Small electronics and appliance shops bead, pot and tack parts with glue by hand. They need a desktop glue dispensing robot of gantry type with two tables, so that one operator reloads one table while the head works over the other. Paths are taught on a hand-held pendant. The machine stands on an ordinary bench, runs one or two shifts, and will see dust and drips of glue.

It takes standard 310 ml cartridges: 49.5 mm across, 229 mm long with the neck, and an M15 x 1.5 neck thread. The site supplies 230 V through an IEC cord, and air at 4 to 6 bar in 4 mm tube.

If the stop is pressed, or power or air fails, the glue must stop. The stop and a power cut must also take force off the drives, and nothing may drop onto the work.

| Target | Value |
|---|---|
| Travel across / each table / vertical | 500 / 300 / 100 mm |
| Speed, horizontal / vertical | 500 / 300 mm/s |
| Load on each table | 6 kg |
| Tool load on the vertical axis | 3 kg |
| Fixture on each table, all of it in reach | 180 x 140 mm, 90 mm high with its part |
| Repeatability | 0.05 mm |
| Overall size at any position, without cords | 1000 wide x 650 deep x 900 mm high |
| Mass, for two people to lift | 55 kg |
| Build cost | under €3,000 |
| Volume | 200 a year |

The maker is a small automation builder with machining, fitting and wiring of its own. It has the usual subcontractors for metalwork, castings, plastics, rubber and electronics, and buys standard motion, air and control parts from catalogues.

The designer's answer:

**What has to move, and what should stand still**

Two tables that work in turn rule out one large table with two fixtures: the operator would be loading a moving plate. A bridge that travels over two fixed tables is possible, but it would have to carry its columns, beam, drive and head, roughly 15 kg, and be driven in step on both sides. If each table moves instead, a drive pushes only 6 kg of work and about 1.4 kg of table and carriage. So the bridge stands still, the head crosses on it, and each table has its own Y axis.

I also consider an arm on a single column. The head and Z unit come to about 6.5 kg, and with 3 kg of tool load that is 93 N. The beam is a closed box 100 mm high with I of about 2.8 million mm⁴. Over 680 mm between two columns it sags FL³/48EI = 0.003 mm. As a cantilever it would sag sixteen times as much, 0.05 mm, and that would change along the stroke. Two columns it is.

The belt wheels of the X axis stand 616 mm apart, which leads to a 680 mm beam. I bolt the columns to the outside of a 680 mm base. Standing on the deck, they would need a base 60 mm wider. Each joint between column and base, and column and beam, has four M6 screws and two 4 mm dowels.

**One drive, used four times**

At 500 mm/s a ball screw of 10 mm lead turns at 3,000 rpm, where a stepper has little torque left. A 20-tooth, 3 mm pitch belt pulley moves 60 mm a turn and needs only 500 rpm. The cost limit points the same way, so all four axes share the pulley, 15 mm belt, idler, motor mount and belt clamps.

A 2 N m motor on a 9.55 mm pitch radius holds 209 N. I count on 100 N at speed. To reach 500 mm/s in 0.1 s takes 5 m/s²: 7.4 kg x 5 = 37 N for a table, and 9.5 kg x 5 = 48 N for X.

Z is tighter. Its moving parts weigh about 2.9 kg, and I put the whole 3 kg on top of them: 5.9 kg, or 58 N. At 1 m/s² that becomes 64 N. At the same share of its torque, a 1.2 N m motor gives about 60 N, which falls short, and a stall would drop the head. So Z has the 2 N m motor too, whose 100 N leave 36 N to spare. It is 0.4 kg heavier and 20 mm longer than the smaller one, and the Z hood is 105 mm deep to take it. A 2 N m power-off brake on its rear shaft holds 209 N, so no balance spring is needed.

Each table runs on two 12 mm rails 55 mm apart, with four blocks. A load of 60 N at the table's edge makes 6 N m, or 109 N a side. One rail would take that moment across its own 12 mm, at 500 N. X has the same rails. Z has one 15 mm rail with two blocks. It lies midway between the glue barrel and the valve, so their weights pull on opposite sides of it.

Polyurethane buffers on solid stops stand 0.5 mm past both ends of every stroke. A slotted sensor homes each axis, Z first and upward.

**Keeping glue out of the slides**

A slot in the top of a Y cover would collect every drip. Instead the carriage's cheeks come out sideways under the cover's skirts and rise to the table. The table is 200 x 160 mm. The nozzle travels from x = -260 to 240 mm, past the tables' outer edges at ±235. Lengthwise it covers from 118 mm before the table's middle to 182 mm behind it.

**Pressing glue without bursting the cartridge**

I could push air straight into the cartridge. At 6 bar its 1.2 mm polyethylene wall would carry 0.6 x 47 / 2.4 = 12 MPa for whole shifts, and it would creep. So the cartridge stands in an aluminium barrel of 51 mm bore with air all round it. The barrel's thinnest wall, at a thread relief, is 1.3 mm; at 6.9 bar it sees 0.69 x 53.4 / 2.6 = 14 MPa.

A needle that closes toward the outlet pushes out a last drop. I use a bulb that opens downward and closes upward, which draws a little glue back. At 5 bar the 20 mm cylinder with its 8 mm rod closes with 132 N. At 6 bar the bulb presses on 50 mm² of PTFE at about 3 MPa.

**What 200 a year pays for**

Most parts with a constant section are 6063 extrusions: sides, front panel, columns, beam, beds, covers and carriages. A die is cheap, and it puts screw ports, skirts and belt tunnels into the section. On the beam and the Y beds, the rail seats are then milled in the same clamping as the rail, idler and motor holes. Castings would need patterns and more machining. Tables, mounts and clamps are milled 6061. Hoods and air box are folded steel, powder coated. The deck is polished stainless steel, so glue wipes off. The pendant's shells are printed in PA12, as 200 sets do not repay two injection moulds. Its keypad has to be silicone, so that gets a simple press mould.

**Stopping, wiring and air**

A 24 V, 350 W supply feeds four bought drivers through a relay. One contact of the stop button feeds relay, glue solenoid and brake; the other enables the step pulses. The stop therefore cuts the drives twice over, shuts the glue valve and brakes Z. A suppressor on the brake coil should let the brake grip before the drives let go; that timing is still to be tested. If air fails, a check valve keeps a shut glue valve shut while the barrel vents back through its regulator; in the middle of a bead, only that venting stops the glue. An inlet pressure switch must drop the solenoid at once, with a reservoir behind the check valve, still to be sized, to shut the glue valve.

The bridge's leads climb the left column. Those for Z, and three air tubes, run through a 41-link chain on top of the beam. Each kind of lead has its own keyed plug on the motion board.

**Building it and getting back in**

The base comes first, with tray and deck, then the Y units, left column, beam and right column. Z unit, head and air box follow, and the panels close it. Belt ends are clamped on the bench. A motor slides 6 mm in to take the belt and 2 mm out to tension it. The front panel comes off to reach the board.

**Check against the brief**

- Travel: met, 500, 300 and 100 mm.
- Speed: 500 mm/s met by calculation with the full loads. So is 300 mm/s on Z, where 100 - 64 = 36 N are left for friction; Z is still to be tested.
- Table load of 6 kg: met. It takes 37 of the drive's 100 N and puts under 150 N on a rail, whose two blocks are rated at about 2.8 kN each. Tool load of 3 kg: met, with the 2 N m motor on Z. The 58 N hang about 88 mm in front of the rail, which makes 119 N on each block, rated at about 4.6 kN.
- Fixture: met. The table is 200 x 160 mm, and the raised nozzle clears it by 102 mm.
- Repeatability: to be tested. One microstep at 6,400 a turn is 0.0094 mm, but belt stretch and friction add to it.
- Size: met before guarding, about 840 x 560 x 800 mm with the head at its highest.
- Mass: about 49 kg, an estimate to be weighed; open until the guard is drawn, as about 6 kg are left for it.
- Cartridge, mains and air connections: met. The barrel's 51 mm bore and M15 x 1.5 base take the cartridge with 1 mm left above it, the inlet is an IEC C14, and the air fittings take 4 mm tube.
- Stop and power cut: provided for in the circuits; to be tested.
- Air loss: missed. A shut glue valve stays shut, but in mid-bead the glue runs on until the barrel has vented; the pressure switch and reservoir have to be worked out.
- Reloading one table while the head works over the other: missed until a guard keeps hands away from the moving parts.
- Cost: not costed; parts and hours, with the guard, have to be priced before release. Shared belt drives, open-loop steppers, extrusions and printed shells serve it.
- Volume: the processes suit it, as they need only extrusion dies and one small mould. Whether the shop has the hours for four machines a week still has to be worked out.
- One or two shifts among dust and glue: not shown. The life of belts, chain, tubes and valve seals has to be worked out, and the slides tested in dust and drips.

Some weak spots stay open. Without encoders, a lost step goes unseen until the next homing; I must choose between a homing check after each part and closed-loop motors. Only covers and block wipers seal the slides. At the right end of X the Z unit passes the hung pendant by about 2 mm, so a swinging pendant can be touched. The tables and head are open to the operator's hands, and the drives can push with 200 N. The machine needs a clear guard, the pendant hung outside it, with an interlocked door before each table that stops that table and keeps the nozzle off it. Reach to the other table, and to the barrel, which hangs over the left table's side while the nozzle works the inner edge of the right one, and slow teaching inside have to be worked out, within size, mass and cost.

These hold up release, as the model that follows lacks them:
- guard and doors
- glue shut-off on air loss

design.py (build123d, millimetres) builds the pieces and their assembly, and ends with product, the parts list, where each made piece names the folder of its shop programs. Its other words: bodies: what moves as one, the first standing still; joins: how the copies of a body hold; joints: a tree, each at 0 in the pose drawn; loose: taken away before the rest moves; loops: pins that close a linkage; couples: gears, screws, belts and cables; cables: drawn only; order: each copy with the way it comes from, and how far; show: about six seconds of the product at work; limp: a chain's hinge; carries: the load of its use; yearly: how many are made in a year; spec: the ratings, loads, sizes and flows of such a product; drives: what moves each axis; tools: tool points with their payload. Part 1 of 4:

FILE: design.py
"""Desktop glue dispensing gantry robot with two tables: 500 x 300 x 300 x 100 mm of travel."""
import math
from collections import namedtuple
from functools import cache

from build123d import *


UP, DOWN, LEFT, RIGHT, FRONT, REAR = (0, 0, 1), (0, 0, -1), (-1, 0, 0), (1, 0, 0), (0, -1, 0), (0, 1, 0)
BOTH = (-1, 1)
ON_FLOOR, HANGING = (Align.CENTER, Align.CENTER, Align.MIN), (Align.CENTER, Align.CENTER, Align.MAX)


def four(x, y):
    """The corners of a rectangle about the origin."""
    return [(i * x, j * y) for i in BOTH for j in BOTH]


def row(count, pitch):
    """Even steps about zero."""
    return [(k - (count - 1) / 2) * pitch for k in range(count)]


# A turned piece, from z = start upward: steps of (diameter, length), or (from diameter, to diameter, length).
Turned = namedtuple("Turned", "outside bore start chamfer", defaults=((), 0, 0.3))

# ---- Screws and sheet
G18, G18_PITCH, G18_CORE = 9.73, 0.907, 8.8  # pipe thread G1/8
PITCH = {3: 0.5, 4: 0.7, 5: 0.8, 6: 1, 8: 1.25, G18: G18_PITCH}
CLEAR = {3: 3.4, 4: 4.5, 5: 5.5, 6: 6.6}
CAP_HEAD = {3: 5.5, 4: 7, 5: 8.5, 6: 10}
# Cut edges that a hand meets are broken 0.3 by a chamfer mill or by tumbling; they are drawn square
SHEET, BUSH_D, CLINCH_D = 1.5, 9, 4.2
DOWEL_D, DOWEL_L, DOWEL_IN, DOWEL_TIGHT, DOWEL_FREE = 4, 10, 6, 3.98, 4.03  # ISO 2338: pressed into one piece, a slip fit in the other

# ---- Base
BASE_W, BASE_Z, BASE_H = 680, 20, 117
BASE_D = 480
DECK_Z, DECK_T, DECK_W = BASE_Z + BASE_H, 2.5, 642
SIDE_WALL, SIDE_RIM, SIDE_LEDGE, SIDE_FOOT = 8, 15, 32, 85
DECK_HOLES = [(s * 315, y) for s in BOTH for y in (20, BASE_D / 2, BASE_D - 20)]
FOOT_X, FOOT_Y, FOOT_D = 278, (12, BASE_D - 25), 40
MEMBER_Y, MEMBER_W, MEMBER_H, MEMBER_BOLT, MEMBER_BOLT_Z = (90, 360), 40, 25, 11, 8
MEMBER_Z = DECK_Z - DECK_T - MEMBER_H
NOSE_Y, APRON_Y, SLOPE, PANEL_WALL = -53, -36, 30, 3
NOSE_TOP, NOSE_BOTTOM, APRON_TOP = BASE_H + (NOSE_Y + 2) * math.tan(math.radians(SLOPE)), 60, 47
PANEL_PORTS = [(-46.5, 76), (-30, 6.5)]
CAP_REACH, CAP_HOLES = 28, [(18, 25), (18, 90)]
BUTTON_X, STOP_X, BUTTON_DOWN = (-132, 120, 172, 276), 224, 27
BUTTON_D, STOP_D = 19, 22  # standard panel holes
ROCKER_AT, ROCKER_HOLE = (219, 25), (28, 22)  # cut-out of a KCD4 rocker
DSUB_AT, DSUB_PITCH, DSUB_HOLE = (-228, 24), 25, (19, 11)  # D-sub 9
REAR_T, REAR_HOLE_Z = 2, (12, 58, 104)
INLET_AT, INLET_PITCH, FAN_AT, FAN_PITCH = (225, 55), 40, (0, 58), 50  # IEC C14 inlet and 60 mm fan

# ---- Electrics on the tray
TRAY_W, TRAY_Z = 538, BASE_Z - SHEET
TRAY_TOP = TRAY_Z + SHEET
TRAY_HOLES = [(s * 263, y) for s in BOTH for y in (60, BASE_D / 2, BASE_D - 60)]
SUPPLY_AT, SUPPLY_SIZE, SUPPLY_HOLES = (190, 235), (115, 215, 50), four(25, 75)
DRIVER_AT, DRIVER_PITCH = [(x, 275) for x in (-205, -115, -25, 65)], 112
RELAY_AT, RELAY_PITCH = (30, 130), 44
STRIP_AT, STRIP_PITCH = (85, 140), 88
FILTER_AT, FILTER_PITCH = (215, 390), 60
EARTH_AT = [(180, 445), (205, 100), (235, 85), (60, 400)]  # a stud for each earth wire: from the inlet, to the supply, to the front and to the rear
EARTH_REAR, EARTH_FRONT = (90, 30), (150, -13)
BOARD_AT, BOARD_SIZE, BOARD_T, BOARD_HOLES, STANDOFF_H = (-120, 115), (160, 100), 1.6, [*four(75, 45), (0, -45), (0, 45)], 8
BOARD_PLUGS = {
    **{f"{name} driver": (x, 40) for name, x in zip(("X", "Z", "Y1", "Y2"), (-60, -45, -30, -15))},
    **{f"{name} home": (x, 40) for name, x in zip(("X", "Z", "Y1", "Y2"), (15, 30, 45, 60))},
    **{f"button {k + 1}": (-44 + 11 * k, -40) for k in range(4)},
    **{name: (12 + 12 * k, -40) for k, name in enumerate(("stop", "relay", "solenoid", "brake", "supply"))},
    "pendant": (-60, -40), "stop 2": (-1, 34), "drives": (-35, -8), "fan": (72, 15),
}
PLUG_PITCH = {"PH": 2, "XH": 2.5, "XA": 2.5, "VH": 3.96, "KK": 2.54, "Micro-Fit": 3}  # JST and Molex series

# ---- One drive for all four axes (x across, y along the travel, z up from the rail seat)
FLOOR = 6
TEETH, BELT_PITCH, PULLEY_D, FLANGE_D = 20, 3, 18.34, 23  # HTD 3M: 60 mm a turn
BELT_W, BELT_Z, BELT_BACK, BELT_TOOTH, TOOTH_D = 15, 2, 1.2, 1.2, 1.8
WHEEL_Z, WHEEL_H, WHEEL_PAST, HUB_H = 0.5, 18, 58, 7.5
MOTOR_W, MOTOR_HOLES, MOTOR_PILOT, MOTOR_SHAFT, MOTOR_FLANGE = 56.4, four(23.57, 23.57), 38.1, 8, 5  # NEMA 23
MOTOR_SOCKET, PLUG_OUT = (9, 12, 12), 5
BRAKE_D, BRAKE_L, BRAKE_SOCKET = 50, 34, 14
MOUNT_SIZE, MOUNT_HOLES = (76, 60, 6), four(33, 18)
SLACKEN, TENSION = 6, 2  # the motor slides in to take the belt over the flanges, and out to tension it
MOTOR_Z = -FLOOR - MOUNT_SIZE[2]
Guide = namedtuple("Guide", "width height pitch seat block_w block_l block_z top holes tapped buffer_z stop_h")
MGN12 = Guide(12, 8, 25, 3.5, 27, 34.7, 3, 13, four(10, 7.5), 3.5, 15.5, 20)
MGN15 = Guide(15, 10, 40, 5.5, 32, 42, 4, 16, four(12.5, 10), 4, 21, 25)
RAIL_X, RAIL_PAST, RAIL_END, BLOCK_Y = 27.5, 57.5, 7.5, 21.5
DATUM_W, DATUM_H, SEAT_STOCK = 3, 1.5, 0.6  # rails and blocks lie on milled seats, against milled edges
CARRIAGE_L, CARRIAGE_T, ROOF_Z, ROOF_T, ROOF_W = 85, 5, 17.5, 4, 13.5
# Each end of the belt meshes with one face of its clamp, wraps round its nose, and is screwed into the other face under a plate
CLAMP_SIZE, CLAMP_Y, CLAMP_HOLES = (8.8, 24, ROOF_Z - BELT_Z), 14.5, (-7, 7)
GRIP_Y, GRIP_TEETH, GRIP_T, GRIP_SQUEEZE, FIN_GAP = 3, 6, 2.5, 0.1, 0.3
GRIP_SCREW_Y = GRIP_Y - BELT_PITCH / 2
CLAMP_X = PULLEY_D / 2 - CLAMP_SIZE[0] / 2
FLAG_T, FLAG_L, FLAG_X, FLAG_Y, FLAG_HOLES = 1, 13, -1, -33.5, [(-5.5, -3.3), (-5.5, 3.3)]
HOME_BEFORE, SENSOR_HOLES, SENSOR_TAB = 3, [(-4, -6), (4, -6)], 3  # the flag cuts the beam 3 before the end of the stroke
BUFFER_D, BUFFER_H, BUFFER_STUD, BUFFER_GAP = 10, 15, 10, 0.5
END_STOP, END_STOP_PITCH, END_STOP_SEAT = (25, 12), 14, 14.5
BEARING_Z = (3, 14.5)
IDLER = Turned([(FLANGE_D, 1), (PULLEY_D, WHEEL_H - 2), (FLANGE_D, 1)], [(12.99, 6.5), (11.5, 7.5), (12.99, 4)])  # toothed like the pulley; N7 seats for bearings 695
IDLER_AXLE, AXLE_AF = Turned([(5, 9.5), (5, 4), (12, 2.5), (7, 0.5), (4.99, 15.6), (4, 0.75), (4.99, 1.65)], start=-13.5), 10
IDLER_SPACER = Turned([(7, 7.5)], [(5.2, 7.5)], chamfer=0.2)

# ---- Y units
Y_X, Y_W, Y_H, Y_END_T = 135, 122, 31, 6
Y_BED_L, Y_TOP = BASE_D - 2 * Y_END_T, Y_H - FLOOR
Y_BED_PORT, Y_COVER_PORT, Y_HOLD_X = (46, 3), (57, 21.5), 55.5
CHEEK_X, CHEEK_T, CHEEK_TOP = 68, 8, 34
TABLE_SIZE, TABLE_HOLES = (200, 160, 10), four(CHEEK_X, 30)
TABLE_DOWELS = [(s * CHEEK_X, 0) for s in BOTH]
TABLE_GRID = [(x, y) for x in (-85, -45, 0, 45, 85) for y in row(4, 40)]

# ---- Bridge
COLUMN_W, COLUMN_D, COLUMN_R, COLUMN_Y, COLUMN_TOP = 30, 90, 1.5, 385, 501
COLUMN_WALL, COLUMN_END = 4, 8
COLUMN_BOLTS = [(y, z) for y in (402, 458) for z in (45, 110)]
FOOT_DOWELS, BEAM_DOWEL_Y = [(430, 36), (430, 119)], 415
DUCT_Y, DUCT_Z, DUCT_SIZE = 440, 78, (46, 18)  # cable way
BEAM_Z, BEAM_H, BEAM_FRONT = 449, 100, 388
BEAM_SEAT, BEAM_WALL, BEAM_PORT_Y, BEAM_PORT = 411, 4, (423, 461), 44
BEAM_REAR = COLUMN_Y + COLUMN_D
X_COVER_L, X_COVER_H, X_COVER_T, X_COVER_HOLES = 730, 80, 4, four(16, 361)
X_PAD, X_PAD_TOP = 47, 45
HOOD_X, HOOD_SIZE, HOOD_HOLES = 294, (96, 92, 30), four(56, 25)
CHAIN_PITCH, CHAIN_H, CHAIN_W, CHAIN_CHEEK, CHAIN_PIN = 17, 18, 35, 2, 5
CHAIN_LOWER, CHAIN_BEND, CHAIN_LINKS = 23, 7, 41
CHAIN_START = Vector(-275, 415.5, BEAM_Z + BEAM_H / 2 + CHAIN_H / 2 + 0.5)
ANCHOR_HOLES, BRACKET_HOLES, BRACKET_L = [(-27, -1.5), (-27, 7)], (-22, 22), 16
BEAM_BUSH_AT, BEAM_BUSH_D, BRACKET_WINDOW = (-11, 9.5), 16, (27, 15)
Lead = namedtuple("Lead", "d lane rises")  # its place across the chain, and where it comes out of the beam
SENSOR_LEAD, MOTOR_LEAD, BRAKE_LEAD = CHAIN_LEADS = Lead(3, 1.8, (-10, 4.4)), Lead(5, 6.5, (-14, 7.6)), Lead(3, 11.2, (-9.5, 11.4))

# ---- Z unit
HEAD_X, Z_MID, Z_W, Z_FRONT = -135, 455, 100, 35
Z_BOTTOM, Z_TOP, Z_END_T, Z_LUG = -151, 139, 10, 8
Z_SEAT = BEAM_SEAT - X_PAD_TOP - FLOOR
Z_COVER_HOLES = [(s * 15.5, y) for s in BOTH for y in (Z_BOTTOM + Z_LUG / 2, Z_TOP - Z_LUG / 2)]
Z_DRIVE_X, Z_RAIL_X, Z_PORT, Z_PAD, Z_PAD_TOP = 3, -28.5, (45.5, 4), 45.5, 47
Z_HOLD_X, Z_DOWEL_X, Z_SENSOR_X, Z_LEAD_X = (-9, 30), -24, 30, 15
Z_ON_X = -10  # the Z unit sits left of its carriage's middle, and so stops short of the hung pendant
Z_HOOD_X, Z_HOOD_Y, Z_HOOD_D = (-Z_W / 2 - SHEET, 48), (74, 146), 105
Z_HOOD_FOOT, Z_HOOD_SIDE, Z_HOOD_LEAD = [(-40, 66), (38, 66)], (85, 115), (36, Z_HOOD_Y[0], -24)
TUBE_D, TUBE_PITCH, Z_HOOD_TUBES, CLIP_Z, CLIP_SCREW = 4, 4.3, [(134, -35 - 13.5 * k) for k in range(3)], 530, 11  # air to the head
TUBE_LANES = [(TUBE_PITCH * k - 11, -4.6) for k in range(3)]

# ---- Head: x from the middle of the Z unit, z from the bench
PLATE_X, PLATE_Z, PLATE_T = (-113, 63), (333, 540), 8
PLATE_Y = Z_SEAT - Z_PAD_TOP - PLATE_T
LOW_ROWS, HIGH_ROWS, EDGE_ROWS = [342 + 21 * k for k in range(6)], [472 + 21 * k for k in range(4)], [390 + 23.5 * k for k in range(7)]
PLATE_SCREWS = [(Z_PAD, EDGE_ROWS[2]), (Z_PAD, EDGE_ROWS[4]), (-Z_PAD, LOW_ROWS[4]), (-Z_PAD, LOW_ROWS[5])]
PLATE_DOWELS = [(Z_PAD, 425), (-Z_PAD, 480)]
BARREL_X, VALVE_X, STAND_OFF, CLAMP_H, CLAMP_GAP = -71, 19, 33, 16, 2
Clamp = namedtuple("Clamp", "bore width pitch front z foot")
BARREL_CLAMP, VALVE_CLAMP = Clamp(56, 90, 72, 35, HIGH_ROWS[2], 40), Clamp(24, 58, 41, 20, LOW_ROWS[2], 20)
BARREL_Z, VALVE_Z, GLUE_Z = 468, 466, 424
CARTRIDGE_D, CARTRIDGE_L, CARTRIDGE_NECK, CARTRIDGE_Z = 49.5, 215, 14, 20.5  # 310 ml cartridge, 47 inside, with an M15 x 1.5 neck
# Barrel, base and cap hold the air, which stands all round the cartridge. With the cap off, 15 of the cartridge stand free to screw it in and out
BARREL = Turned([(56, 205.5), (54, 3), (56, 8)], [(53.4, 3.5), (53, 10.5), (53.4, 3), (51, 199.5)], start=4)
BARREL_BASE = Turned([(14, 24, 24), (56, 4), (51, 2.2), (53, 10), (50, 3.8)], [(G18, 10), (G18_CORE, 18.5), (13.5, 3), (15, 12.5)], start=-24, chamfer=0.5)
BARREL_CAP, CAP_Z, GASKET_Z = Turned([(62, 33), (62, 58, 2)], [(56.4, 3.5), (56, 6.6), (56.4, 3), (51, 14.4), (G18, 7.5)]), 209, 220.1
GASKET, NECK_GASKET, NECK_GASKET_Z = (55.5, 50.5, 2), (13, 9, 2.5), 4.5  # squeezed to 1.6 on the barrel's rim, and to 2 under the neck
BASE_RING, BASE_RING_Z = (51, 1.5), 5.1
SEAL_COLLAR = Turned([(16, 5)], [(10, 5)], start=-29)  # a hard seal, as the elbow's thread has drawn it tight
HOSE_D, HOSE_BORE, HOSE_FROM, HOSE_L = 16, 12, 17, 53
CYLINDER_W, CYLINDER_H, CYLINDER_HOLES, VALVE_STROKE, POST_L = 34, 31, four(12, 12), 5, 49  # compact cylinder with the face and rod of an SDA20
SEAT_RESERVE = 2  # stroke left to follow the seat as it beds in
VALVE_FLANGE, VALVE_FLANGE_T, INLET_FACE, SEAT_Z, PACKING_Z = 35, 6, 10.5, -110, -28
# Suck-back valve, z from the top of its flange; a neck in the clamp sets its height
VALVE_BODY = Turned([(18.6, 1.5), (20, 6.5), (18.4, 2), (26, 8.8), (VALVE_CLAMP.bore, CLAMP_H + 0.2), (26, 68), (47, VALVE_FLANGE_T)], [(15, 3), (10, 73), (4.2, 5), (10, 16), (11, 2), (12, 10)], start=SEAT_Z + 1)
SEAT_CAP, SEAT_CAP_FLATS = Turned([(26, 35.5)], [(11, 2), (10, 9), (12.5, 14), (19, 2), (20, 8.5)], start=SEAT_Z - 25), (23, -127, -115)
VALVE_SEAT, SEAT_CONE = Turned([(14.9, 4)], [(6, 4)], start=SEAT_Z), 10  # the bulb bears on 50 mm2: 3 MPa at 6 bar
STEM_BULB = Turned([(4, 10.4, 3.5), (10.4, 2.8), (10.4, 4.6, 2.9)], [(0, 2.2), (2.5, 1.5), (3, 5.5)], start=SEAT_Z - 6.5, chamfer=0)
VALVE_STEM = Turned([(3, 3.5), (2.3, 1), (4, 118.9), (3, 1.4), (4, 11)], start=SEAT_Z - 1.8)
SEAL_HOUSING = Turned([(9.96, 5)], [(4.1, 3), (6.5, 2)], chamfer=0.2)
GLAND_NUT, NUT_AF = Turned([(9.8, 2.4), (12, 9), (10.6, 2), (17, 4)], [(4.2, 17.4)], start=PACKING_Z + 16.6), 14
STEM_COUPLER = Turned([(12, 9), (7, 10), (3, 1.4), (4, 12.6)], [(4, 7.5), (3.3, 2), (0, 23.5)], start=18)
VALVE_POST = Turned([(9, POST_L)], [(4, 10), (3.3, 2), (0, POST_L - 24), (3.3, 2), (4, 10)])
TIP_ADAPTER, TIP_FLATS = Turned([(10.5, 3), (12, 9), (10.6, 2), (13, 12), (8.6, 2), (10, 7)], [(4, 35)], start=SEAT_Z - 51), (11, -145, -139)
UNION_NUT, UNION_AF = Turned([(18, 15)], [(9.2, 2), (11, 4), (12, 9)], start=SEAT_Z - 55), 15
NOZZLE_L = 71

# ---- Air box: x from the left column, y from its front, z from its bottom
AIR_AT, AIR_W, AIR_H = Vector(-BASE_W / 2 - COLUMN_W, 378, 289), 76, 210
AIR_D = 95
GAUGE_Z, THROTTLE_Z, REGULATOR_Z = 157.5, 106.5, 55
AIR_OUTLETS, AIR_INLET, AIR_SILENCER, AIR_SOCKET = [(-57, 27), (-20, 67)], (-49, 27), (-19, 67), (-21, 33)
AIR_REAR_OUTLET, SOLENOID_AT, SOLENOID_HOLES = (-50, 45), (-36, 105), [(-9, -15), (9, 15)]
AIR_HOLES, AIR_LEAD = [(y, z) for y in (25, 79) for z in (25, 90)], (66, 178)
TEE_AT, TEE_LEG, ELBOW_RISE, ELBOW_LEG, PUSH_IN, CHECK_L = (AIR_INLET[0], 56, 26), 14, 9.5, 15, 9, 26  # push-in fittings
LID_HOLES = [(-68, y) for y in (10, AIR_D - 10)]

# ---- Pendant: x to its right, y up, z out of its face, from the parting of its shells
PENDANT_W, PENDANT_WAIST, PENDANT_GRIP, PENDANT_H = 116, 84, 80, 208
PENDANT_FACE, PENDANT_BACK, PENDANT_WALL = 22, 14, 2.5
SCREEN_Y, SCREEN_SIZE = 62, (68, 52)
KEYS = [(-22.5, 22, 13, 11), (0, 22, 19, 11), (22.5, 22, 13, 11),
        *[(x, 7 - 14.5 * k, 13, 12.5) for k in range(3) for x in row(4, 15)],
        *[(x, -35 - 11.5 * k, 13, 9.5) for k in range(4) for x in row(4, 15)]]
PENDANT_BOSSES, PENDANT_BOARD_Z = [(-42, 82), (42, 82), (-20, -83), (20, -83)], 15.3
KEYPAD_T = PENDANT_FACE - PENDANT_WALL - PENDANT_BOARD_Z - BOARD_T
KEY_WEB, KEY_TRAVEL, PILL_D, PILL_T = 0.4, 0.5, 4, 0.5
PENDANT_PILLARS = [(s * 27, y) for s in BOTH for y in (-72, -28, 15, 72)]
PENDANT_BOARD, PENDANT_PLUG = [(30, -89), (30, 34), (48, 34), (48, 91)], (0, -50)
LOOP_X, LOOP_Y, LOOP_D, LOOP_ROOT, SOCKET_Y = 30, 120, 7, 97, -97
PEG_AT, PEG_W, PEG_FOOT, PEG_HOLES = Vector(348, COLUMN_Y, 394), 14, 28, [(0, -12), (0, -22)]
PEG_REACH, PEG_ALONG = 31, 16
PEG_L, PEG_RISE = 53, 8  # its end is turned up past the loop's bar
PENDANT_ROLL, PENDANT_PITCH, PENDANT_YAW = 8, -8, -25

Slide = namedtuple("Slide", "name frame on travel now guide rails motor lead_turn socket_z home sensor_x")
Z_UNIT = Plane((HEAD_X, Z_SEAT, Z_MID), x_dir=RIGHT, z_dir=FRONT).location
BEAM = Plane((0, BEAM_SEAT, BEAM_Z), x_dir=DOWN, z_dir=FRONT).location
# The stroke of X takes the nozzle past the outer edges of both tables. X homes to the left, Y to the front, and Z upward, before the others.
X = Slide("X", BEAM * Pos(0, -VALVE_X, 0), "frame", 500, HEAD_X + VALVE_X - Z_ON_X, MGN12, (-RAIL_X, RAIL_X), 76, 180, -28, -1, 0)
Y1, Y2 = (Slide(name, Pos(s * Y_X, BASE_D / 2, DECK_Z + FLOOR), "frame", 300, 10, MGN12, (-RAIL_X, RAIL_X), 76, 180, -28, -1, 0) for name, s in zip(("Y1", "Y2"), BOTH))
Z = Slide("Z", Z_UNIT * Pos(Z_DRIVE_X, 0, 0), "X slide", 100, -5, MGN15, (Z_RAIL_X,), 76, 0, -50, 1, Z_SENSOR_X - Z_DRIVE_X)
AXES = (X, Y1, Y2, Z)


# ======== Features
def facing(way, points):
    """Places on a face that looks along way."""
    return [Plane(p, z_dir=way).location for p in points]


def level(z, points, way=UP):
    return facing(way, [(x, y, z) for x, y in points])


def shifted(points, by):
    return [(x + by[0], y + by[1]) for x, y in points]


def mirrored(half):
    """A whole outline from its right half."""
    return [*half, *[(-p[0], *p[1:]) for p in reversed(half)]]


def block(x, y, z, mode=Mode.ADD):
    with Locations(tuple(sum(span) / 2 for span in (x, y, z))):
        Box(*(abs(b - a) for a, b in (x, y, z)), mode=mode)


def about(size, middle=0):
    return middle - size / 2, middle + size / 2


def rod(d, z0, z1, places=((0, 0, 0),), mode=Mode.ADD):
    with Locations(*places), Locations((0, 0, z0)):
        Cylinder(d / 2, z1 - z0, align=ON_FLOOR, mode=mode)


def drill(places, d, depth):
    rod(d, -depth, 0, places, Mode.SUBTRACT)


def tap(places, m, depth):
    """Blind thread; the core hole runs on below it."""
    drill(places, m, depth)
    drill(places, round(m - PITCH[m], 1), depth + 2 * PITCH[m])


def ream(places, d, through=0):
    """For dowels: blind, or through a wall."""
    drill(places, d, through or (DOWEL_IN + 1 if d < DOWEL_D else DOWEL_L - DOWEL_IN + 1))


def counterbore(places, m, depth, sunk):
    drill(places, CLEAR[m], depth)
    drill(places, CAP_HEAD[m] + 1, sunk)


def countersink(places, m, depth):
    """Seat for an ISO 10642 head."""
    drill(places, CLEAR[m], depth)
    with Locations(*places):
        Cone(m / 2, 1.12 * m, 0.62 * m, align=HANGING, mode=Mode.SUBTRACT)


def outline(corners):
    """A face from corners (x, y) or (x, y, radius)."""
    if sum(a[0] * b[1] - a[1] * b[0] for a, b in zip(corners, [*corners[1:], corners[0]])) < 0:
        corners = corners[::-1]
    with BuildSketch() as sketch:
        Polygon(*[c[:2] for c in corners], align=None)
        for corner in corners:
            if len(corner) > 2:
                fillet(sketch.vertices().sort_by_distance((*corner[:2], 0))[0], corner[2])
    return sketch.sketch


def oblong(w, h, r, at=(0, 0)):
    with BuildSketch() as sketch:
        with Locations(at):
            if 2 * r < min(w, h):
                RectangleRounded(w, h, r)
            else:
                SlotOverall(max(w, h), min(w, h), rotation=90 * (h > w))
    return sketch.sketch


def hexagon(af):
    with BuildSketch() as sketch:
        RegularPolygon(af / 2, 6, major_radius=False)
    return sketch.sketch


def along_x(sketch, x0, x1, mode=Mode.ADD):
    """The sketch lies in (y, z)."""
    extrude(Plane.YZ.offset(x0) * sketch, x1 - x0, dir=RIGHT, mode=mode)


def along_y(sketch, y0, y1, mode=Mode.ADD):
    """The sketch lies in (x, z)."""
    extrude(Plane.XZ.offset(-y0) * sketch, y1 - y0, dir=REAR, mode=mode)


def along_z(sketch, z0, z1, mode=Mode.ADD):
    extrude(Plane.XY.offset(z0) * sketch, z1 - z0, dir=UP, mode=mode)


def contour(steps, start, edge):
    """Points (r, z) of a row of steps, with both ends chamfered; edge is negative in a bore."""
    points, z = [], start
    for step in steps:
        points += [(step[0] / 2, z), (step[-2] / 2, z + step[-1])]
        z += step[-1]
    (r0, z0), (r1, z1) = points[0], points[-1]
    if edge and r0 and len(steps[0]) == 2:
        points[:1] = [(r0 - edge, z0), (r0, z0 + abs(edge))]
    if edge and r1 and len(steps[-1]) == 2:
        points[-1:] = [(r1, z1 - abs(edge)), (r1 - edge, z1)]
    return [p for p, q in zip(points, [None, *points]) if p != q]


def turn(piece):
    """Revolves the outside, then takes the bore out of it."""
    for steps, edge, mode in ((piece.outside, piece.chamfer, Mode.ADD), (piece.bore, -piece.chamfer, Mode.SUBTRACT)):
        run = []
        for point in [*contour(steps, piece.start, edge), (0, 0)] if steps else []:
            if point[0]:
                run.append(point)
            elif run:
                revolve((Plane.XZ * outline([(0, run[0][1]), *run, (0, run[-1][1])])).faces(), Axis.Z, mode=mode)
                run = []


def turned(piece, af=None, flats=None):
    """A turned piece; af if it comes from hexagon bar, flats (across, from, to) for a spanner."""
    with BuildPart() as part:
        turn(piece)
        if af:
            along_z(hexagon(af), piece.start, piece.start + sum(step[-1] for step in piece.outside), Mode.INTERSECT)
        for s in BOTH if flats else ():
            block((s * flats[0] / 2, s * flats[0]), about(2 * flats[0]), flats[1:], Mode.SUBTRACT)
    return part.part


def fold(edge, width, height, t=SHEET, wing=0):
    """A square flange, inside radius t. edge lies on the sheet's outside, x pointing out of it and z the way it folds.
    Gives the edge for a lip that folds outward from the flange's end."""
    with BuildSketch() as bend:
        with Locations((0, 2 * t)):
            Circle(2 * t)
            Circle(t, mode=Mode.SUBTRACT)
        Rectangle(2 * t, 2 * t, align=Align.MIN, mode=Mode.INTERSECT)
    section = Plane(edge.origin, x_dir=edge.x_dir, z_dir=-edge.y_dir)
    extrude(section * bend.sketch, width / 2, both=True)
    extrude(section * outline([(t, 2 * t), (2 * t, 2 * t), (2 * t, height), (t, height)]), width / 2 + wing, both=True)
    return Plane(edge.from_local_coords((t, 0, height)), x_dir=edge.z_dir, z_dir=edge.x_dir)


def pan(floor, length, width, walls, lips=(0, 0, 0, 0)):
    """A folded box that stands on floor; walls and lips toward +x, -x, +y, -y."""
    flat = (length - 4 * SHEET, width - 4 * SHEET)
    with Locations(floor):
        Box(*flat, SHEET, align=ON_FLOOR)
    for k, out in enumerate((floor.x_dir, -floor.x_dir, floor.y_dir, -floor.y_dir)):
        if walls[k]:
            edge, span = Plane(floor.origin + out * flat[k // 2] / 2, x_dir=out, z_dir=floor.z_dir), flat[1 - k // 2]
            end = fold(edge, span, walls[k] - 2 * SHEET * bool(lips[k]), wing=(2 * SHEET, SHEET - 0.5)[k // 2] * all(walls))
            if lips[k]:
                fold(end, span, lips[k])


# ======== Base
def side_panel(ducted):
    """The right side; its origin is the lower front corner of its outer face."""
    inner, ledge = (DECK_W - BASE_W) / 2, BASE_H - DECK_T
    with BuildPart() as part:
        along_y(outline([(0, 0, 1), (0, BASE_H, 1), (-SIDE_RIM, BASE_H, 0.5), (-SIDE_RIM, BASE_H - 5, 0.5), (inner, BASE_H - 5, 0.5), (inner, ledge, 0.5),
                         (-SIDE_LEDGE, ledge, 0.5), (-SIDE_LEDGE, ledge - SIDE_WALL, 0.5), (-SIDE_WALL, ledge - SIDE_WALL, 0.5), (-SIDE_WALL, SIDE_WALL, 3),
                         (-SIDE_FOOT, SIDE_WALL, 1), (-SIDE_FOOT, 0, 1)]), 0, BASE_D)
        drill(level(ledge, [(x - BASE_W / 2, y) for x, y in DECK_HOLES if x > 0]), 3, SIDE_WALL)
        drill(level(SIDE_WALL, [(x - BASE_W / 2, y) for x, y in TRAY_HOLES if x > 0]), 4, SIDE_WALL)
        drill(level(SIDE_WALL, [(FOOT_X - BASE_W / 2, y) for y in FOOT_Y]), 8, SIDE_WALL)
        drill(facing(RIGHT, [(0, y + s * MEMBER_BOLT, MEMBER_Z + MEMBER_BOLT_Z - BASE_Z) for y in MEMBER_Y for s in BOTH]), CLEAR[6], SIDE_WALL)
        drill(facing(RIGHT, [(0, y, z - BASE_Z) for y, z in COLUMN_BOLTS]), 6, SIDE_WALL)
        ream(facing(RIGHT, [(0, y, z - BASE_Z) for y, z in FOOT_DOWELS]), DOWEL_TIGHT, SIDE_WALL)
        drill(facing(RIGHT, [(0, y, z) for y, z in CAP_HOLES]), 4, SIDE_WALL)
        tap(facing(REAR, [(-SIDE_WALL / 2, BASE_D, z) for z in REAR_HOLE_Z]), 4, 10)
        if ducted:
            along_x(oblong(*DUCT_SIZE, 9, (DUCT_Y, DUCT_Z - BASE_Z)), -SIDE_WALL, 0, Mode.SUBTRACT)
    return part.part


def make_right_side():
    return side_panel(False)


def make_left_side():
    return mirror(side_panel(True), Plane.YZ)


def make_cross_member():
    end = BASE_W / 2 - SIDE_WALL
    with BuildPart() as part:
        Box(2 * end, MEMBER_W, MEMBER_H, align=ON_FLOOR)
        for s in BOTH:
            block((s * (BASE_W / 2 - SIDE_LEDGE - 1), s * end), about(MEMBER_W), (MEMBER_H - SIDE_WALL - 1, MEMBER_H), Mode.SUBTRACT)
            tap(facing((s, 0, 0), [(s * end, t * MEMBER_BOLT, MEMBER_BOLT_Z) for t in BOTH]), 6, 14)
        tap(level(MEMBER_H, [(x + y, 0) for x, y in four(Y_X, Y_HOLD_X)]), 4, 9)
    return part.part


def front_line():
    """The front of the base in (y, z), from the deck down."""
    return [(0, BASE_H), (-2, BASE_H, 3), (NOSE_Y, NOSE_TOP, 9), (NOSE_Y, NOSE_BOTTOM, 12), (APRON_Y, APRON_TOP, 12), (APRON_Y, 0, 1), (0, 0)]


def on_slope(x):
    return Pos(x, -2, BASE_H) * Rot(SLOPE, 0, 0) * Pos(0, -BUTTON_DOWN, 0)


def make_front_panel():
    w, slope = PANEL_WALL, math.radians(SLOPE)
    drop, rise = w / math.cos(slope), w * math.tan(math.atan2(APRON_Y - NOSE_Y, NOSE_BOTTOM - APRON_TOP) / 2)
    inside = [(0, w), (APRON_Y + w, w), (APRON_Y + w, APRON_TOP + rise, 12 + w), (NOSE_Y + w, NOSE_BOTTOM + rise, 12 - w),
              (NOSE_Y + w, NOSE_TOP + w * math.tan(slope) - drop, 9 - w), (-w, BASE_H - math.tan(slope) - drop, 0.5), (-w, BASE_H - 8, 1), (0, BASE_H - 8)]
    with BuildPart() as part:
        along_x(outline(front_line() + inside), *about(BASE_W))
        for port in PANEL_PORTS:
            along_x(oblong(9, 9, 2, port), *about(BASE_W))
        for s in BOTH:
            tap(facing((s, 0, 0), [(s * BASE_W / 2, y, z) for y, z in PANEL_PORTS]), 4, 10)
        drill([on_slope(x) for x in BUTTON_X], BUTTON_D + 0.5, w + 1)
        drill([on_slope(STOP_X)], STOP_D + 0.5, w + 1)
        along_y(oblong(*ROCKER_HOLE, 2, ROCKER_AT), APRON_Y, APRON_Y + w, Mode.SUBTRACT)
        along_y(oblong(*DSUB_HOLE, 2, DSUB_AT), APRON_Y, APRON_Y + w, Mode.SUBTRACT)
        drill(facing(FRONT, [(x, APRON_Y, DSUB_AT[1]) for x in about(DSUB_PITCH, DSUB_AT[0])]), CLEAR[3], w)
        drill(level(w, [EARTH_FRONT]), CLEAR[4], w)
    return part.part


def make_end_cap():
    with BuildPart() as part:
        along_z(outline([(CAP_REACH, BASE_H, 2), *front_line()[1:-1], (CAP_REACH, 0, 2)]), 0, SHEET)
        drill(level(SHEET, PANEL_PORTS + CAP_HOLES), CLEAR[4], SHEET)
    return part.part


def make_rear_panel():
    with BuildPart() as part:
        along_z(oblong(BASE_W, BASE_H, 2, (0, BASE_H / 2)), 0, REAR_T)
        drill(level(REAR_T, [(s * (BASE_W - SIDE_WALL) / 2, z) for s in BOTH for z in REAR_HOLE_Z]), CLEAR[4], REAR_T)
        drill(level(REAR_T, shifted(four(FAN_PITCH / 2, FAN_PITCH / 2), FAN_AT) + [EARTH_REAR]), CLEAR[4], REAR_T)
        drill(level(REAR_T, [(x, INLET_AT[1]) for x in about(INLET_PITCH, INLET_AT[0])]), CLEAR[3], REAR_T)
        along_z(oblong(28, 32, 2, INLET_AT), 0, REAR_T, Mode.SUBTRACT)
        for y in row(7, 7.5):
            along_z(oblong(round(2 * math.sqrt(28 ** 2 - y ** 2)), 4.5, 3, (FAN_AT[0], FAN_AT[1] + y)), 0, REAR_T, Mode.SUBTRACT)
    return part.part


def deck_bed_holes():
    """Where the screws of the Y beds pass."""
    return [(x + dx, y) for x, dx in four(Y_X, Y_HOLD_X) for y in MEMBER_Y]


def make_deck():
    with BuildPart() as part:
        block(about(DECK_W), (0.3, BASE_D - 0.3), (0, DECK_T))
        countersink(level(DECK_T, DECK_HOLES), 3, DECK_T)
        drill(level(DECK_T, deck_bed_holes()), CLEAR[5], DECK_T)
        for s in BOTH:
            along_z(oblong(MOUNT_SIZE[0] + 6, 136, 4, (s * Y_X, BASE_D)), 0, DECK_T, Mode.SUBTRACT)
            drill(level(DECK_T, [(s * Y_X, BASE_D / 2 + sensor_y(Y1))]), BUSH_D, DECK_T)
            drill(level(DECK_T, [(s * Y_X, BASE_D / 2 - wheel_y(Y1))]), 14, DECK_T)
    return part.part


def tray_screws():
    """Drivers, relay, terminal strip and filter each stand on two ears."""
    units = [*[(at, DRIVER_PITCH) for at in DRIVER_AT], (RELAY_AT, RELAY_PITCH), (STRIP_AT, STRIP_PITCH), (FILTER_AT, FILTER_PITCH)]
    return [(at[0], y) for at, pitch in units for y in about(pitch, at[1])]


def make_tray():
    with BuildPart() as part:
        along_z(oblong(TRAY_W, BASE_D - 2, 3, (0, BASE_D / 2)), 0, SHEET)
        drill(level(SHEET, [*TRAY_HOLES, *shifted(SUPPLY_HOLES, SUPPLY_AT), *EARTH_AT]), CLEAR[4], SHEET)
        drill(level(SHEET, tray_screws() + shifted(BOARD_HOLES, BOARD_AT)), CLINCH_D, SHEET)
        for at in [(s * FOOT_X, y) for s in BOTH for y in FOOT_Y]:  # it drops out between the feet
            along_z(oblong(FOOT_D + 2, FOOT_D + 16, 3, at), 0, SHEET, Mode.SUBTRACT)
        for x in row(16, 12):
            along_z(oblong(4, 40, 2, (x + 120, 50)), 0, SHEET, Mode.SUBTRACT)
    return part.part


# ======== What the axes share
def wheel_y(axis):
    return axis.travel / 2 + WHEEL_PAST


def sensor_y(axis):
    return FLAG_Y + axis.home * (axis.travel / 2 - HOME_BEFORE + FLAG_L / 2)


def rail_holes(axis):
    return row(round((axis.travel + 2 * RAIL_PAST - 2 * RAIL_END) / axis.guide.pitch) + 1, axis.guide.pitch)


def rail_screws(axis):
    """Twin rails are screwed at every second hole."""
    return rail_holes(axis)[::len(axis.rails)]


def rail_edges(axis, x=0):
    """The inner flank of each rail, and the way from it to the rail."""
    return [(x + rail - math.copysign(axis.guide.width / 2, rail), math.copysign(1, rail)) for rail in axis.rails]


def block_edge(axis, x=0):
    """The outer flank of the first rail's blocks; those of the second rail find their own place."""
    return x + axis.rails[0] - axis.guide.block_w / 2


def end_stops(axis):
    """Beyond both ends of each rail, with their -y toward the carriage."""
    y = (axis.travel + CARRIAGE_L + END_STOP[1]) / 2 + BUFFER_GAP + BUFFER_H
    return [Pos(x, s * y, 0) * Rot(0, 0, 90 - 90 * s) for x in axis.rails for s in BOTH]


def end_stop_screws(axis):
    return [(x, stop.position.Y) for stop in end_stops(axis) for x in about(END_STOP_PITCH, stop.position.X)]


def block_screws(axis):
    return [(x + dx, s * BLOCK_Y + dy) for x in axis.rails for s in BOTH for dx, dy in axis.guide.holes]


def clamp_screws():
    return [(CLAMP_X, s * CLAMP_Y + y) for s in BOTH for y in CLAMP_HOLES]


def machine_bed(axis, x=0, y=0):
    """The rails' datum edges, and holes for rails, end stops, idler, sensor and motor in the floor of a bed."""
    sensor, shaft = (x + axis.sensor_x, y + sensor_y(axis)), y + wheel_y(axis)
    for edge, way in rail_edges(axis, x):
        block((edge, edge - way * DATUM_W), about(axis.travel + 2 * RAIL_PAST, y), (0, DATUM_H))
    drill(level(0, [(x + rail, y + hole) for rail in axis.rails for hole in rail_screws(axis)] + shifted(SENSOR_HOLES, sensor)), 3, FLOOR)
    drill(level(0, [sensor]), 6.6, FLOOR)
    drill(level(0, [(x, y - wheel_y(axis))]), 5.1, FLOOR)
    drill(level(0, shifted(MOUNT_HOLES, (x, shaft)) + shifted(end_stop_screws(axis), (x, y))), 4, FLOOR)
    along_z(oblong(FLANGE_D + 2, FLANGE_D + 2 + SLACKEN + TENSION, 20, (x, shaft + (TENSION - SLACKEN) / 2)), -FLOOR, 0, Mode.SUBTRACT)


def belt_tunnel(seat, x=0):
    """The underside of a carriage from left to right: a roof over the belt, and a fin that keeps it in the clamps' teeth."""
    fin = x + PULLEY_D / 2 + BELT_BACK + FIN_GAP
    return [(x - 11.2, seat), (x - 11.2, ROOF_Z, 0.4), (fin, ROOF_Z, 0.4), (fin, BELT_Z, 0.5), (x + ROOF_W, BELT_Z, 0.5)]


def roof(seat):
    """The top of the tunnel from right to left."""
    return mirrored([(ROOF_W + 0.7, seat + CARRIAGE_T, 0.4), (ROOF_W + 0.7, ROOF_Z + ROOF_T, 1.5)])


def flag_place(axis):
    """Its foot points away from the belt's free run."""
    return Pos(axis.sensor_x + FLAG_X, FLAG_Y, ROOF_Z) * Rot(0, 0, 180)


def machine_carriage(axis, x=0):
    block((block_edge(axis, x) - DATUM_W, block_edge(axis, x)), about(CARRIAGE_L), (axis.guide.top - DATUM_H, axis.guide.top))
    drill(level(ROOF_Z + ROOF_T, shifted(block_screws(axis), (x, 0))), CLEAR[3], ROOF_Z + ROOF_T - axis.guide.top)
    countersink(level(ROOF_Z + ROOF_T, shifted(clamp_screws(), (x, 0))), 3, ROOF_T)
    drill(under(Pos(x, 0, 0) * flag_place(axis), level(ROOF_T, FLAG_HOLES)), 3, ROOF_T)


def make_motor_mount():
    w, l, t = MOUNT_SIZE
    with BuildPart() as part:
        Box(w, l, t, align=ON_FLOOR)
        drill(level(t, [(0, 0)]), MOTOR_PILOT + 0.1, t)
        drill(level(t, MOTOR_HOLES), 4, t)
        for at in shifted(MOUNT_HOLES, (0, (SLACKEN - TENSION) / 2)):
            along_z(oblong(CLEAR[4], CLEAR[4] + SLACKEN + TENSION, 3, at), 0, t, Mode.SUBTRACT)
    return part.part


def grip_teeth():
    return [GRIP_Y + y for y in row(GRIP_TEETH, BELT_PITCH)]


def clamp_outline():
    side, end = CLAMP_SIZE[0] / 2, CLAMP_SIZE[1] / 2
    return outline(mirrored([(side - BELT_TOOTH, -end, 3), (side, 6 - end), (side, end)]))


def make_belt_clamp():
    w, _, h = CLAMP_SIZE
    nose = w / 2 - BELT_TOOTH
    with BuildPart() as part:
        along_z(clamp_outline(), 0, h)
        for s in BOTH:
            for y in grip_teeth():  # gaps for the teeth of an HTD 3M belt
                along_z(oblong(4, 2, 1, (s * (nose + 2), y)), 0, h, Mode.SUBTRACT)
        tap(level(h, [(0, y) for y in CLAMP_HOLES]), 3, 7)
        drill(facing(RIGHT, [(w / 2, GRIP_SCREW_Y, BELT_W / 2)]), 4, w)
    return part.part


def make_belt_plate():
    with BuildPart() as part:
        along_z(oblong(BELT_W, GRIP_TEETH * BELT_PITCH, 1.5), 0, GRIP_T)
        drill(level(GRIP_T, [(0, 0)]), CLEAR[4], GRIP_T)
    return part.part


def make_home_flag():
    with BuildPart() as part:
        block((-8.6, -1.5 * FLAG_T), about(FLAG_L), (-FLAG_T, 0))
        fold(Plane((-1.5 * FLAG_T, 0, 0), x_dir=RIGHT, z_dir=DOWN), FLAG_L, 11, FLAG_T)
        drill(level(0, FLAG_HOLES), CLEAR[3], FLAG_T)
    return part.part


def end_stop(guide):
    with BuildPart() as part:
        Box(*END_STOP, guide.stop_h, align=ON_FLOOR)
        counterbore(level(guide.stop_h, [(x, 0) for x in about(END_STOP_PITCH)]), 4, guide.stop_h, guide.stop_h - END_STOP_SEAT)
        drill(facing(FRONT, [(0, -END_STOP[1] / 2, guide.buffer_z)]), 4, END_STOP[1])
    return part.part


def make_end_stop():
    return end_stop(MGN12)


def make_z_end_stop():
    return end_stop(MGN15)


def make_idler_axle():
    return turned(IDLER_AXLE, AXLE_AF)


def make_idler_spacer():
    return turned(IDLER_SPACER)


# ======== Y units
def y_bed_screws():
    return level(0, [(s * Y_HOLD_X, y - BASE_D / 2) for s in BOTH for y in MEMBER_Y])


def y_end_screws(port, y):
    return [place for s in BOTH for place in facing((0, s, 0), [(t * port[0], s * y, port[1]) for t in BOTH])]


def make_y_bed():
    inner, outer = about(8, Y_BED_PORT[0])
    with BuildPart() as part:
        along_y(outline(mirrored([(Y_W / 2, -FLOOR, 0.5), (Y_W / 2, 0, 0.5), (outer, 0, 0.4), (outer, 7, 1), (inner, 7, 1), (inner, 0, 0.4)])), *about(Y_BED_L))
        machine_bed(Y1)
        countersink(y_bed_screws(), 4, FLOOR)
        tap(y_end_screws(Y_BED_PORT, Y_BED_L / 2), 4, 8)
    return part.part


def make_y_cover():
    edge, wall = Y_W / 2, 2.5
    with BuildPart() as part:
        along_y(outline(mirrored([(edge - 7.5, Y_TOP - wall, 1), (edge - 7.5, 18.7, 1), (edge - wall, 18.7, 0.5), (edge - wall, 8.5, 1), (edge, 8.5, 1), (edge, Y_TOP, 1)])), *about(Y_BED_L))
        tap(y_end_screws(Y_COVER_PORT, Y_BED_L / 2), 3, 7)
    return part.part


def make_y_end_plate():
    with BuildPart() as part:
        along_z(oblong(Y_W, Y_H, 1, (0, Y_TOP - Y_H / 2)), 0, Y_END_T)
        for (x, y), m in ((Y_BED_PORT, 4), (Y_COVER_PORT, 3)):
            drill(level(Y_END_T, [(-x, y), (x, y)]), CLEAR[m], Y_END_T)
    return part.part


def make_y_carriage():
    seat, (inner, outer) = MGN12.top, about(CHEEK_T, CHEEK_X)
    wing = [(52, seat, 1), (52, 2, 1), (outer, 2, 1), (outer, CHEEK_TOP), (inner, CHEEK_TOP), (inner, 7, 1), (57, 7, 1),
            (57, seat + CARRIAGE_T - 1, 1), (49, seat + CARRIAGE_T - 1), (45, seat + CARRIAGE_T)]
    with BuildPart() as part:
        along_y(outline([*belt_tunnel(seat), (ROOF_W, seat, 0.4), *wing, *roof(seat), *mirrored(wing)[len(wing):]]), *about(CARRIAGE_L))
        machine_carriage(Y1)
        tap(level(CHEEK_TOP, TABLE_HOLES), 4, 8)
        ream(level(CHEEK_TOP, TABLE_DOWELS), DOWEL_TIGHT)
    return part.part


def make_table():
    w, l, t = TABLE_SIZE
    with BuildPart() as part:
        along_z(oblong(w, l, 3), 0, t)
        counterbore(level(t, TABLE_HOLES), 4, t, 4.4)
        drill(level(t, TABLE_GRID), 4, t)
        ream(level(0, TABLE_DOWELS, DOWN), DOWEL_FREE)
    return part.part


# ======== Bridge
def column_bolts():
    return COLUMN_BOLTS + [(y, BEAM_Z + s * BEAM_PORT) for y in BEAM_PORT_Y for s in BOTH]


def column_dowels():
    return FOOT_DOWELS + [(BEAM_DOWEL_Y, BEAM_Z + s * BEAM_PORT) for s in BOTH]


def column_cap_holes():
    return [(0, s * (COLUMN_D - COLUMN_END) / 2) for s in BOTH]


def column(s):
    """The column on side s; its origin is the middle of its section, at the height of the bench."""
    middle, inner, outer = COLUMN_Y + COLUMN_D / 2, -s * COLUMN_W / 2, s * COLUMN_W / 2
    centre = s * (BASE_W + COLUMN_W) / 2
    with BuildPart() as part:
        along_z(oblong(COLUMN_W, COLUMN_D, COLUMN_R), BASE_Z, COLUMN_TOP)
        along_z(oblong(COLUMN_W - 2 * COLUMN_WALL, COLUMN_D - 2 * COLUMN_END, 0.8), BASE_Z, COLUMN_TOP, Mode.SUBTRACT)
        rod(1.2, BASE_Z, COLUMN_TOP, [*four(COLUMN_W / 2, 39), *four(12.5, COLUMN_D / 2)], Mode.SUBTRACT)
        drill(facing((-s, 0, 0), [(inner, y - middle, z) for y, z in column_bolts()]), CLEAR[6], COLUMN_WALL)
        drill(facing((s, 0, 0), [(outer, y - middle, z) for y, z in column_bolts()]), 11, COLUMN_WALL)
        ream(facing((-s, 0, 0), [(inner, y - middle, z) for y, z in column_dowels()]), DOWEL_FREE, COLUMN_WALL)
        drill(facing(FRONT, [(x - centre, -COLUMN_D / 2, BEAM_Z + z) for z, x in X_COVER_HOLES if x * s > 0]), 4, COLUMN_END)
        tap(level(COLUMN_TOP, column_cap_holes()), 4, 10)
        if s < 0:
            for z in (DUCT_Z, BEAM_Z):
                along_x(oblong(*DUCT_SIZE, 9, (DUCT_Y - middle, z)), inner - COLUMN_WALL, inner, Mode.SUBTRACT)
            for holes, d in ((AIR_HOLES, 4), ([AIR_LEAD], BUSH_D)):
                drill(facing(LEFT, [(outer, AIR_AT.Y + y - middle, AIR_AT.Z + z) for y, z in holes]), d, COLUMN_WALL)
        else:
            drill(facing(FRONT, [(PEG_AT.X + x - centre, -COLUMN_D / 2, PEG_AT.Z + z) for x, z in PEG_HOLES]), 4, COLUMN_END)
            drill(facing(REAR, [(HOOD_X + x - centre, COLUMN_D / 2, BEAM_Z + z) for x, z in HOOD_HOLES if x > 0]), 4, COLUMN_END)
    return part.part


def make_left_column():
    return column(-1)


def make_right_column():
    return column(1)


def make_column_cap():
    with BuildPart() as part:
        along_z(oblong(COLUMN_W, COLUMN_D, COLUMN_R), 0, SHEET)
        drill(level(SHEET, column_cap_holes()), CLEAR[4], SHEET)
    return part.part


def motor_opening():
    """In the rear wall of the beam, open toward its right end."""
    return oblong(MOUNT_SIZE[0] + 2, 176, 7, (0, BASE_W / 2))


def beam_way():
    """Where the Z leads come up into the chain."""
    return facing(LEFT, [(-BEAM_H / 2, CHAIN_START.X + BEAM_BUSH_AT[0], BEAM_SEAT - CHAIN_START.Y - BEAM_BUSH_AT[1])])

def make_beam():
    edge, inner, boss = BEAM_H / 2, BEAM_H / 2 - BEAM_WALL, BEAM_PORT - 5.5
    lip, rear = BEAM_SEAT - BEAM_FRONT, BEAM_SEAT - BEAM_REAR
    near, far = (BEAM_SEAT - y for y in BEAM_PORT_Y)
    with BuildPart() as part:
        along_y(outline(mirrored([(edge, rear, 1.5), (edge, lip, 2.5), (inner, lip, 1), (inner, 0, 1)])), *about(BASE_W))
        along_y(outline(mirrored([(inner, rear + BEAM_WALL, 1), (inner, far - 5.5, 1), (boss, far - 5.5, 3), (boss, far + 5.5, 3), (inner, far + 5.5, 2),
                                  (inner, near - 5.5, 2), (boss, near - 5.5, 3), (boss, -FLOOR, 0.4)])), *about(BASE_W), Mode.SUBTRACT)
        machine_bed(X, y=-VALVE_X)
        along_z(motor_opening(), rear, rear + BEAM_WALL, Mode.SUBTRACT)
        drill(level(rear, [(z, HOOD_X + x) for x, z in HOOD_HOLES if x < 0], DOWN), 4, BEAM_WALL)
        for s in BOTH:
            tap(facing((0, s, 0), [(t * BEAM_PORT, s * BASE_W / 2, z) for t in BOTH for z in (near, far)]), 6, 14)
            ream(facing((0, s, 0), [(t * BEAM_PORT, s * BASE_W / 2, BEAM_SEAT - BEAM_DOWEL_Y) for t in BOTH]), DOWEL_TIGHT)
        drill(beam_way(), BEAM_BUSH_D, edge - boss + 1)
        tap(facing(LEFT, [(-edge, CHAIN_START.X + x, BEAM_SEAT - CHAIN_START.Y - y) for x, y in ANCHOR_HOLES]), 3, 6.5)
    return part.part


def make_x_cover():
    edge, t = X_COVER_H / 2, X_COVER_T
    near, far = about(8, X_COVER_HOLES[-1][0])
    with BuildPart() as part:
        along_y(outline(mirrored([(near, 2, 0.5), (near, 0, 0.5), (far, 0, 0.5), (far, 2, 0.5), (33, 2, 8), (edge - 1, 0), (edge, 0), (edge, 1.8, 1), (33.5, t, 10)])), *about(X_COVER_L))
        rod(2, 0, X_COVER_L, facing(REAR, [(s * 30, -X_COVER_L / 2, t + 0.5) for s in BOTH]), Mode.SUBTRACT)
        drill(level(t, X_COVER_HOLES), CLEAR[4], t)
    return part.part


def x_carriage_way():
    """Through the upper arm, for the lead of the Z sensor."""
    return facing(LEFT, [(-X_PAD - 5, Z_ON_X + Z_LEAD_X, X_PAD_TOP - 7)])


def x_carriage_dowels():
    return level(X_PAD_TOP, [(s * X_PAD, Z_ON_X + Z_DOWEL_X) for s in BOTH])


def make_x_carriage():
    seat, inner, outer = MGN12.top, X_PAD - 6, X_PAD + 5
    arm = [(inner + 4, seat, 1), (inner + 4, 26, 1), (outer, 30, 1), (outer, X_PAD_TOP), (inner, X_PAD_TOP), (inner, seat + CARRIAGE_T, 0.5)]
    with BuildPart() as part:
        along_y(outline([*belt_tunnel(seat), (ROOF_W, seat, 0.4), *arm, *roof(seat), *mirrored(arm)[len(arm):]]), *about(CARRIAGE_L))
        machine_carriage(X)
        tap(level(X_PAD_TOP, [(s * X_PAD, Z_ON_X + y) for s in BOTH for y in Z_HOLD_X]), 5, 11.5)
        ream(x_carriage_dowels(), DOWEL_TIGHT)
        drill(x_carriage_way(), 6.6, outer - inner)
    return part.part


def make_x_motor_hood():
    w, h, d = HOOD_SIZE
    with BuildPart() as part:
        pan(Plane((0, 0, d), x_dir=RIGHT, z_dir=DOWN), w, h, (d, d, d - 0.5, d - 0.5), (15, 15, 0, 0))
        drill(level(SHEET, HOOD_HOLES), 4.8, SHEET)
    return part.part


# ======== Z unit
def z_bed_screws():
    return level(0, [(x, BEAM_Z + s * X_PAD - Z_MID) for x in Z_HOLD_X for s in BOTH])


def z_end_screws(out):
    return [place for s, y in zip(BOTH, (Z_BOTTOM, Z_TOP)) for place in facing((0, s, 0), [(t * Z_PORT[0], y + s * out, Z_PORT[1]) for t in BOTH])]


def z_hood_screws(out):
    return level(-FLOOR - out, Z_HOOD_FOOT, DOWN) + facing(LEFT, [(-Z_W / 2 - out, y, 4) for y in Z_HOOD_SIDE])


def z_hood_ways():
    """For the sensor's lead and the three air tubes."""
    return facing(FRONT, [Z_HOOD_LEAD]) + facing(LEFT, [(Z_HOOD_X[0], *at) for at in Z_HOOD_TUBES])


def make_z_bed():
    edge = Z_W / 2
    with BuildPart() as part:
        along_y(outline(mirrored([(edge, -FLOOR, 1), (edge, Z_FRONT - 5, 2), (edge - 3.7, Z_FRONT - 5, 1), (edge - 3.7, 14, 1), (edge - 7.5, 10, 1), (edge - 7.5, 0, 1)])), Z_BOTTOM, Z_TOP)
        machine_bed(Z, Z_DRIVE_X)
        countersink(z_bed_screws(), 5, FLOOR)
        ream(level(0, [(Z_DOWEL_X, BEAM_Z + s * X_PAD - Z_MID) for s in BOTH]), DOWEL_FREE, FLOOR)
        drill(z_hood_screws(0), 3, 7.5)
        tap(z_end_screws(0), 3, 7)
    return part.part


def make_z_cover():
    with BuildPart() as part:
        along_y(outline(mirrored([(31.7, Z_FRONT - 2, 10), (39.6, Z_FRONT - 5.3, 0.5), (40.4, Z_FRONT - 3.5, 0.5), (32, Z_FRONT, 12)])), Z_BOTTOM + 0.3, Z_TOP - 0.3)
        drill(level(Z_FRONT, Z_COVER_HOLES), 3.6, 2)
    return part.part


def make_z_end_plate():
    """It lies with its inner face up; the lug takes the cover's screws."""
    with BuildPart() as part:
        along_z(outline(mirrored([(Z_W / 2, -FLOOR, 1), (Z_W / 2, Z_FRONT - 4, 2), (32, Z_FRONT, 12)])), -Z_END_T, 0)
        along_z(oblong(42, 8, 1, (0, Z_FRONT - 6)), 0, Z_LUG)
        counterbore(level(-Z_END_T, [(s * Z_PORT[0], Z_PORT[1]) for s in BOTH], DOWN), 3, Z_END_T, 3.4)
        drill(facing(REAR, [(x, Z_FRONT - 2, Z_LUG / 2) for x, _ in Z_COVER_HOLES[::2]]), 3, 8)
    return part.part


def z_carriage_dowels():
    return level(Z_PAD_TOP, shifted(PLATE_DOWELS, (0, -Z_MID - Z.now)))


def make_z_carriage():
    """A rib over the rail meets the buffers."""
    seat, top, inner = MGN15.top, ROOF_Z + ROOF_T, Z_PAD - 4
    arm = [(Z_PAD, 32, 1), (52, 35, 1), (52, Z_PAD_TOP), (inner, Z_PAD_TOP)]
    rib = [(Z_DRIVE_X + Z_RAIL_X + x, *rest) for x, *rest in mirrored([(BUFFER_D / 2, seat + CARRIAGE_T, 0.5), (BUFFER_D / 2, MGN15.buffer_z + BUFFER_D / 2, 0.5)])]
    back = [(inner, top, 0.5), (-8.5, top), (-9.5, seat + CARRIAGE_T), *rib, (-inner, seat + CARRIAGE_T, 0.5)]
    with BuildPart() as part:
        along_y(outline([(-Z_PAD, seat, 1), *belt_tunnel(seat, Z_DRIVE_X), (Z_DRIVE_X + ROOF_W, ROOF_Z, 1), (Z_PAD, ROOF_Z, 1), *arm, *back, *mirrored(arm)[len(arm):]]), *about(CARRIAGE_L))
        machine_carriage(Z, Z_DRIVE_X)
        tap(level(Z_PAD_TOP, shifted(PLATE_SCREWS, (0, -Z_MID - Z.now))), 4, 7.5)
        ream(z_carriage_dowels(), DOWEL_TIGHT)
    return part.part


def make_z_motor_hood():
    """Sides and bottom fold up from the back; the top folds over from the left side. The end of the brake stands out of the back."""
    (x0, x1), (y0, y1), d, back, r = Z_HOOD_X, Z_HOOD_Y, Z_HOOD_D, -FLOOR - Z_HOOD_D, 2 * SHEET
    _, y, z = (Z_UNIT.inverse() * Pos(chain_pivots()[-1])).position
    with BuildPart() as part:
        pan(Plane(((x0 + x1) / 2, (y0 + y1) / 2, back)), x1 - x0, y1 - y0, (d - 0.5, d + 15, 0, d), (0, 0, 0, 14))
        fold(Plane((x0, y1 - r, back + (d + r) / 2), x_dir=REAR, z_dir=RIGHT), d - r - 1, x1 - x0)
        block((x0 + r, x1), (y1 - SHEET, y1), (back, back + r + 1))
        block((x0 + r + 1, x1 - r - 1), (y1 - r, y1 - 2), (back, back + SHEET))
        block((x1 - SHEET, x1), (y0, y1 - 2), (back + r, back + d - 0.5))
        drill(z_hood_screws(SHEET), 3.8, SHEET)
        along_x(oblong(16, 27, 2, (y - 1, z)), x1 - SHEET, x1, Mode.SUBTRACT)
        drill(facing(RIGHT, [(x1, y, z + dz) for dz in BRACKET_HOLES]), CLINCH_D, SHEET)
        drill(z_hood_ways(), BUSH_D, SHEET)
        drill(level(back + SHEET, [(Z_DRIVE_X, wheel_y(Z))]), BRAKE_D + 2 * TENSION, SHEET)
    return part.part


# ======== Head
def saddle_screws():
    return level(-PLATE_T, [(x, clamp.z - PLATE_Z[0]) for clamp, middle in ((BARREL_CLAMP, BARREL_X), (VALVE_CLAMP, VALVE_X)) for x in about(clamp.foot, middle)], DOWN)


def make_tool_plate():
    """It lies with its front up; x and y are the head's x and z, from the plate's lower edge."""
    def holes(xs, zs):
        return level(0, [(x, z - PLATE_Z[0]) for x in xs for z in zs])

    with BuildPart() as part:
        block(PLATE_X, (0, PLATE_Z[1] - PLATE_Z[0]), (-PLATE_T, 0))
        chamfer(part.edges().filter_by(Axis.Z), 5)
        counterbore(holes((Z_PAD, -95), EDGE_ROWS) + holes([-Z_PAD], LOW_ROWS[4:]), 4, PLATE_T, 4.4)
        drill(holes(about(BARREL_CLAMP.pitch, BARREL_X), HIGH_ROWS), 5, PLATE_T)
        drill(holes(about(VALVE_CLAMP.pitch, VALVE_X), LOW_ROWS) + holes([-Z_PAD], LOW_ROWS[:4]) + holes([51], LOW_ROWS[:2] + LOW_ROWS[3:]), 5, PLATE_T)
        tap(level(-PLATE_T, [(BARREL_X - CLIP_SCREW, CLIP_Z - PLATE_Z[0])], DOWN), 3, 5)
        countersink(saddle_screws(), 4, PLATE_T)
        ream(level(-PLATE_T, shifted(PLATE_DOWELS, (0, -PLATE_Z[0])), DOWN), DOWEL_FREE)
    return part.part
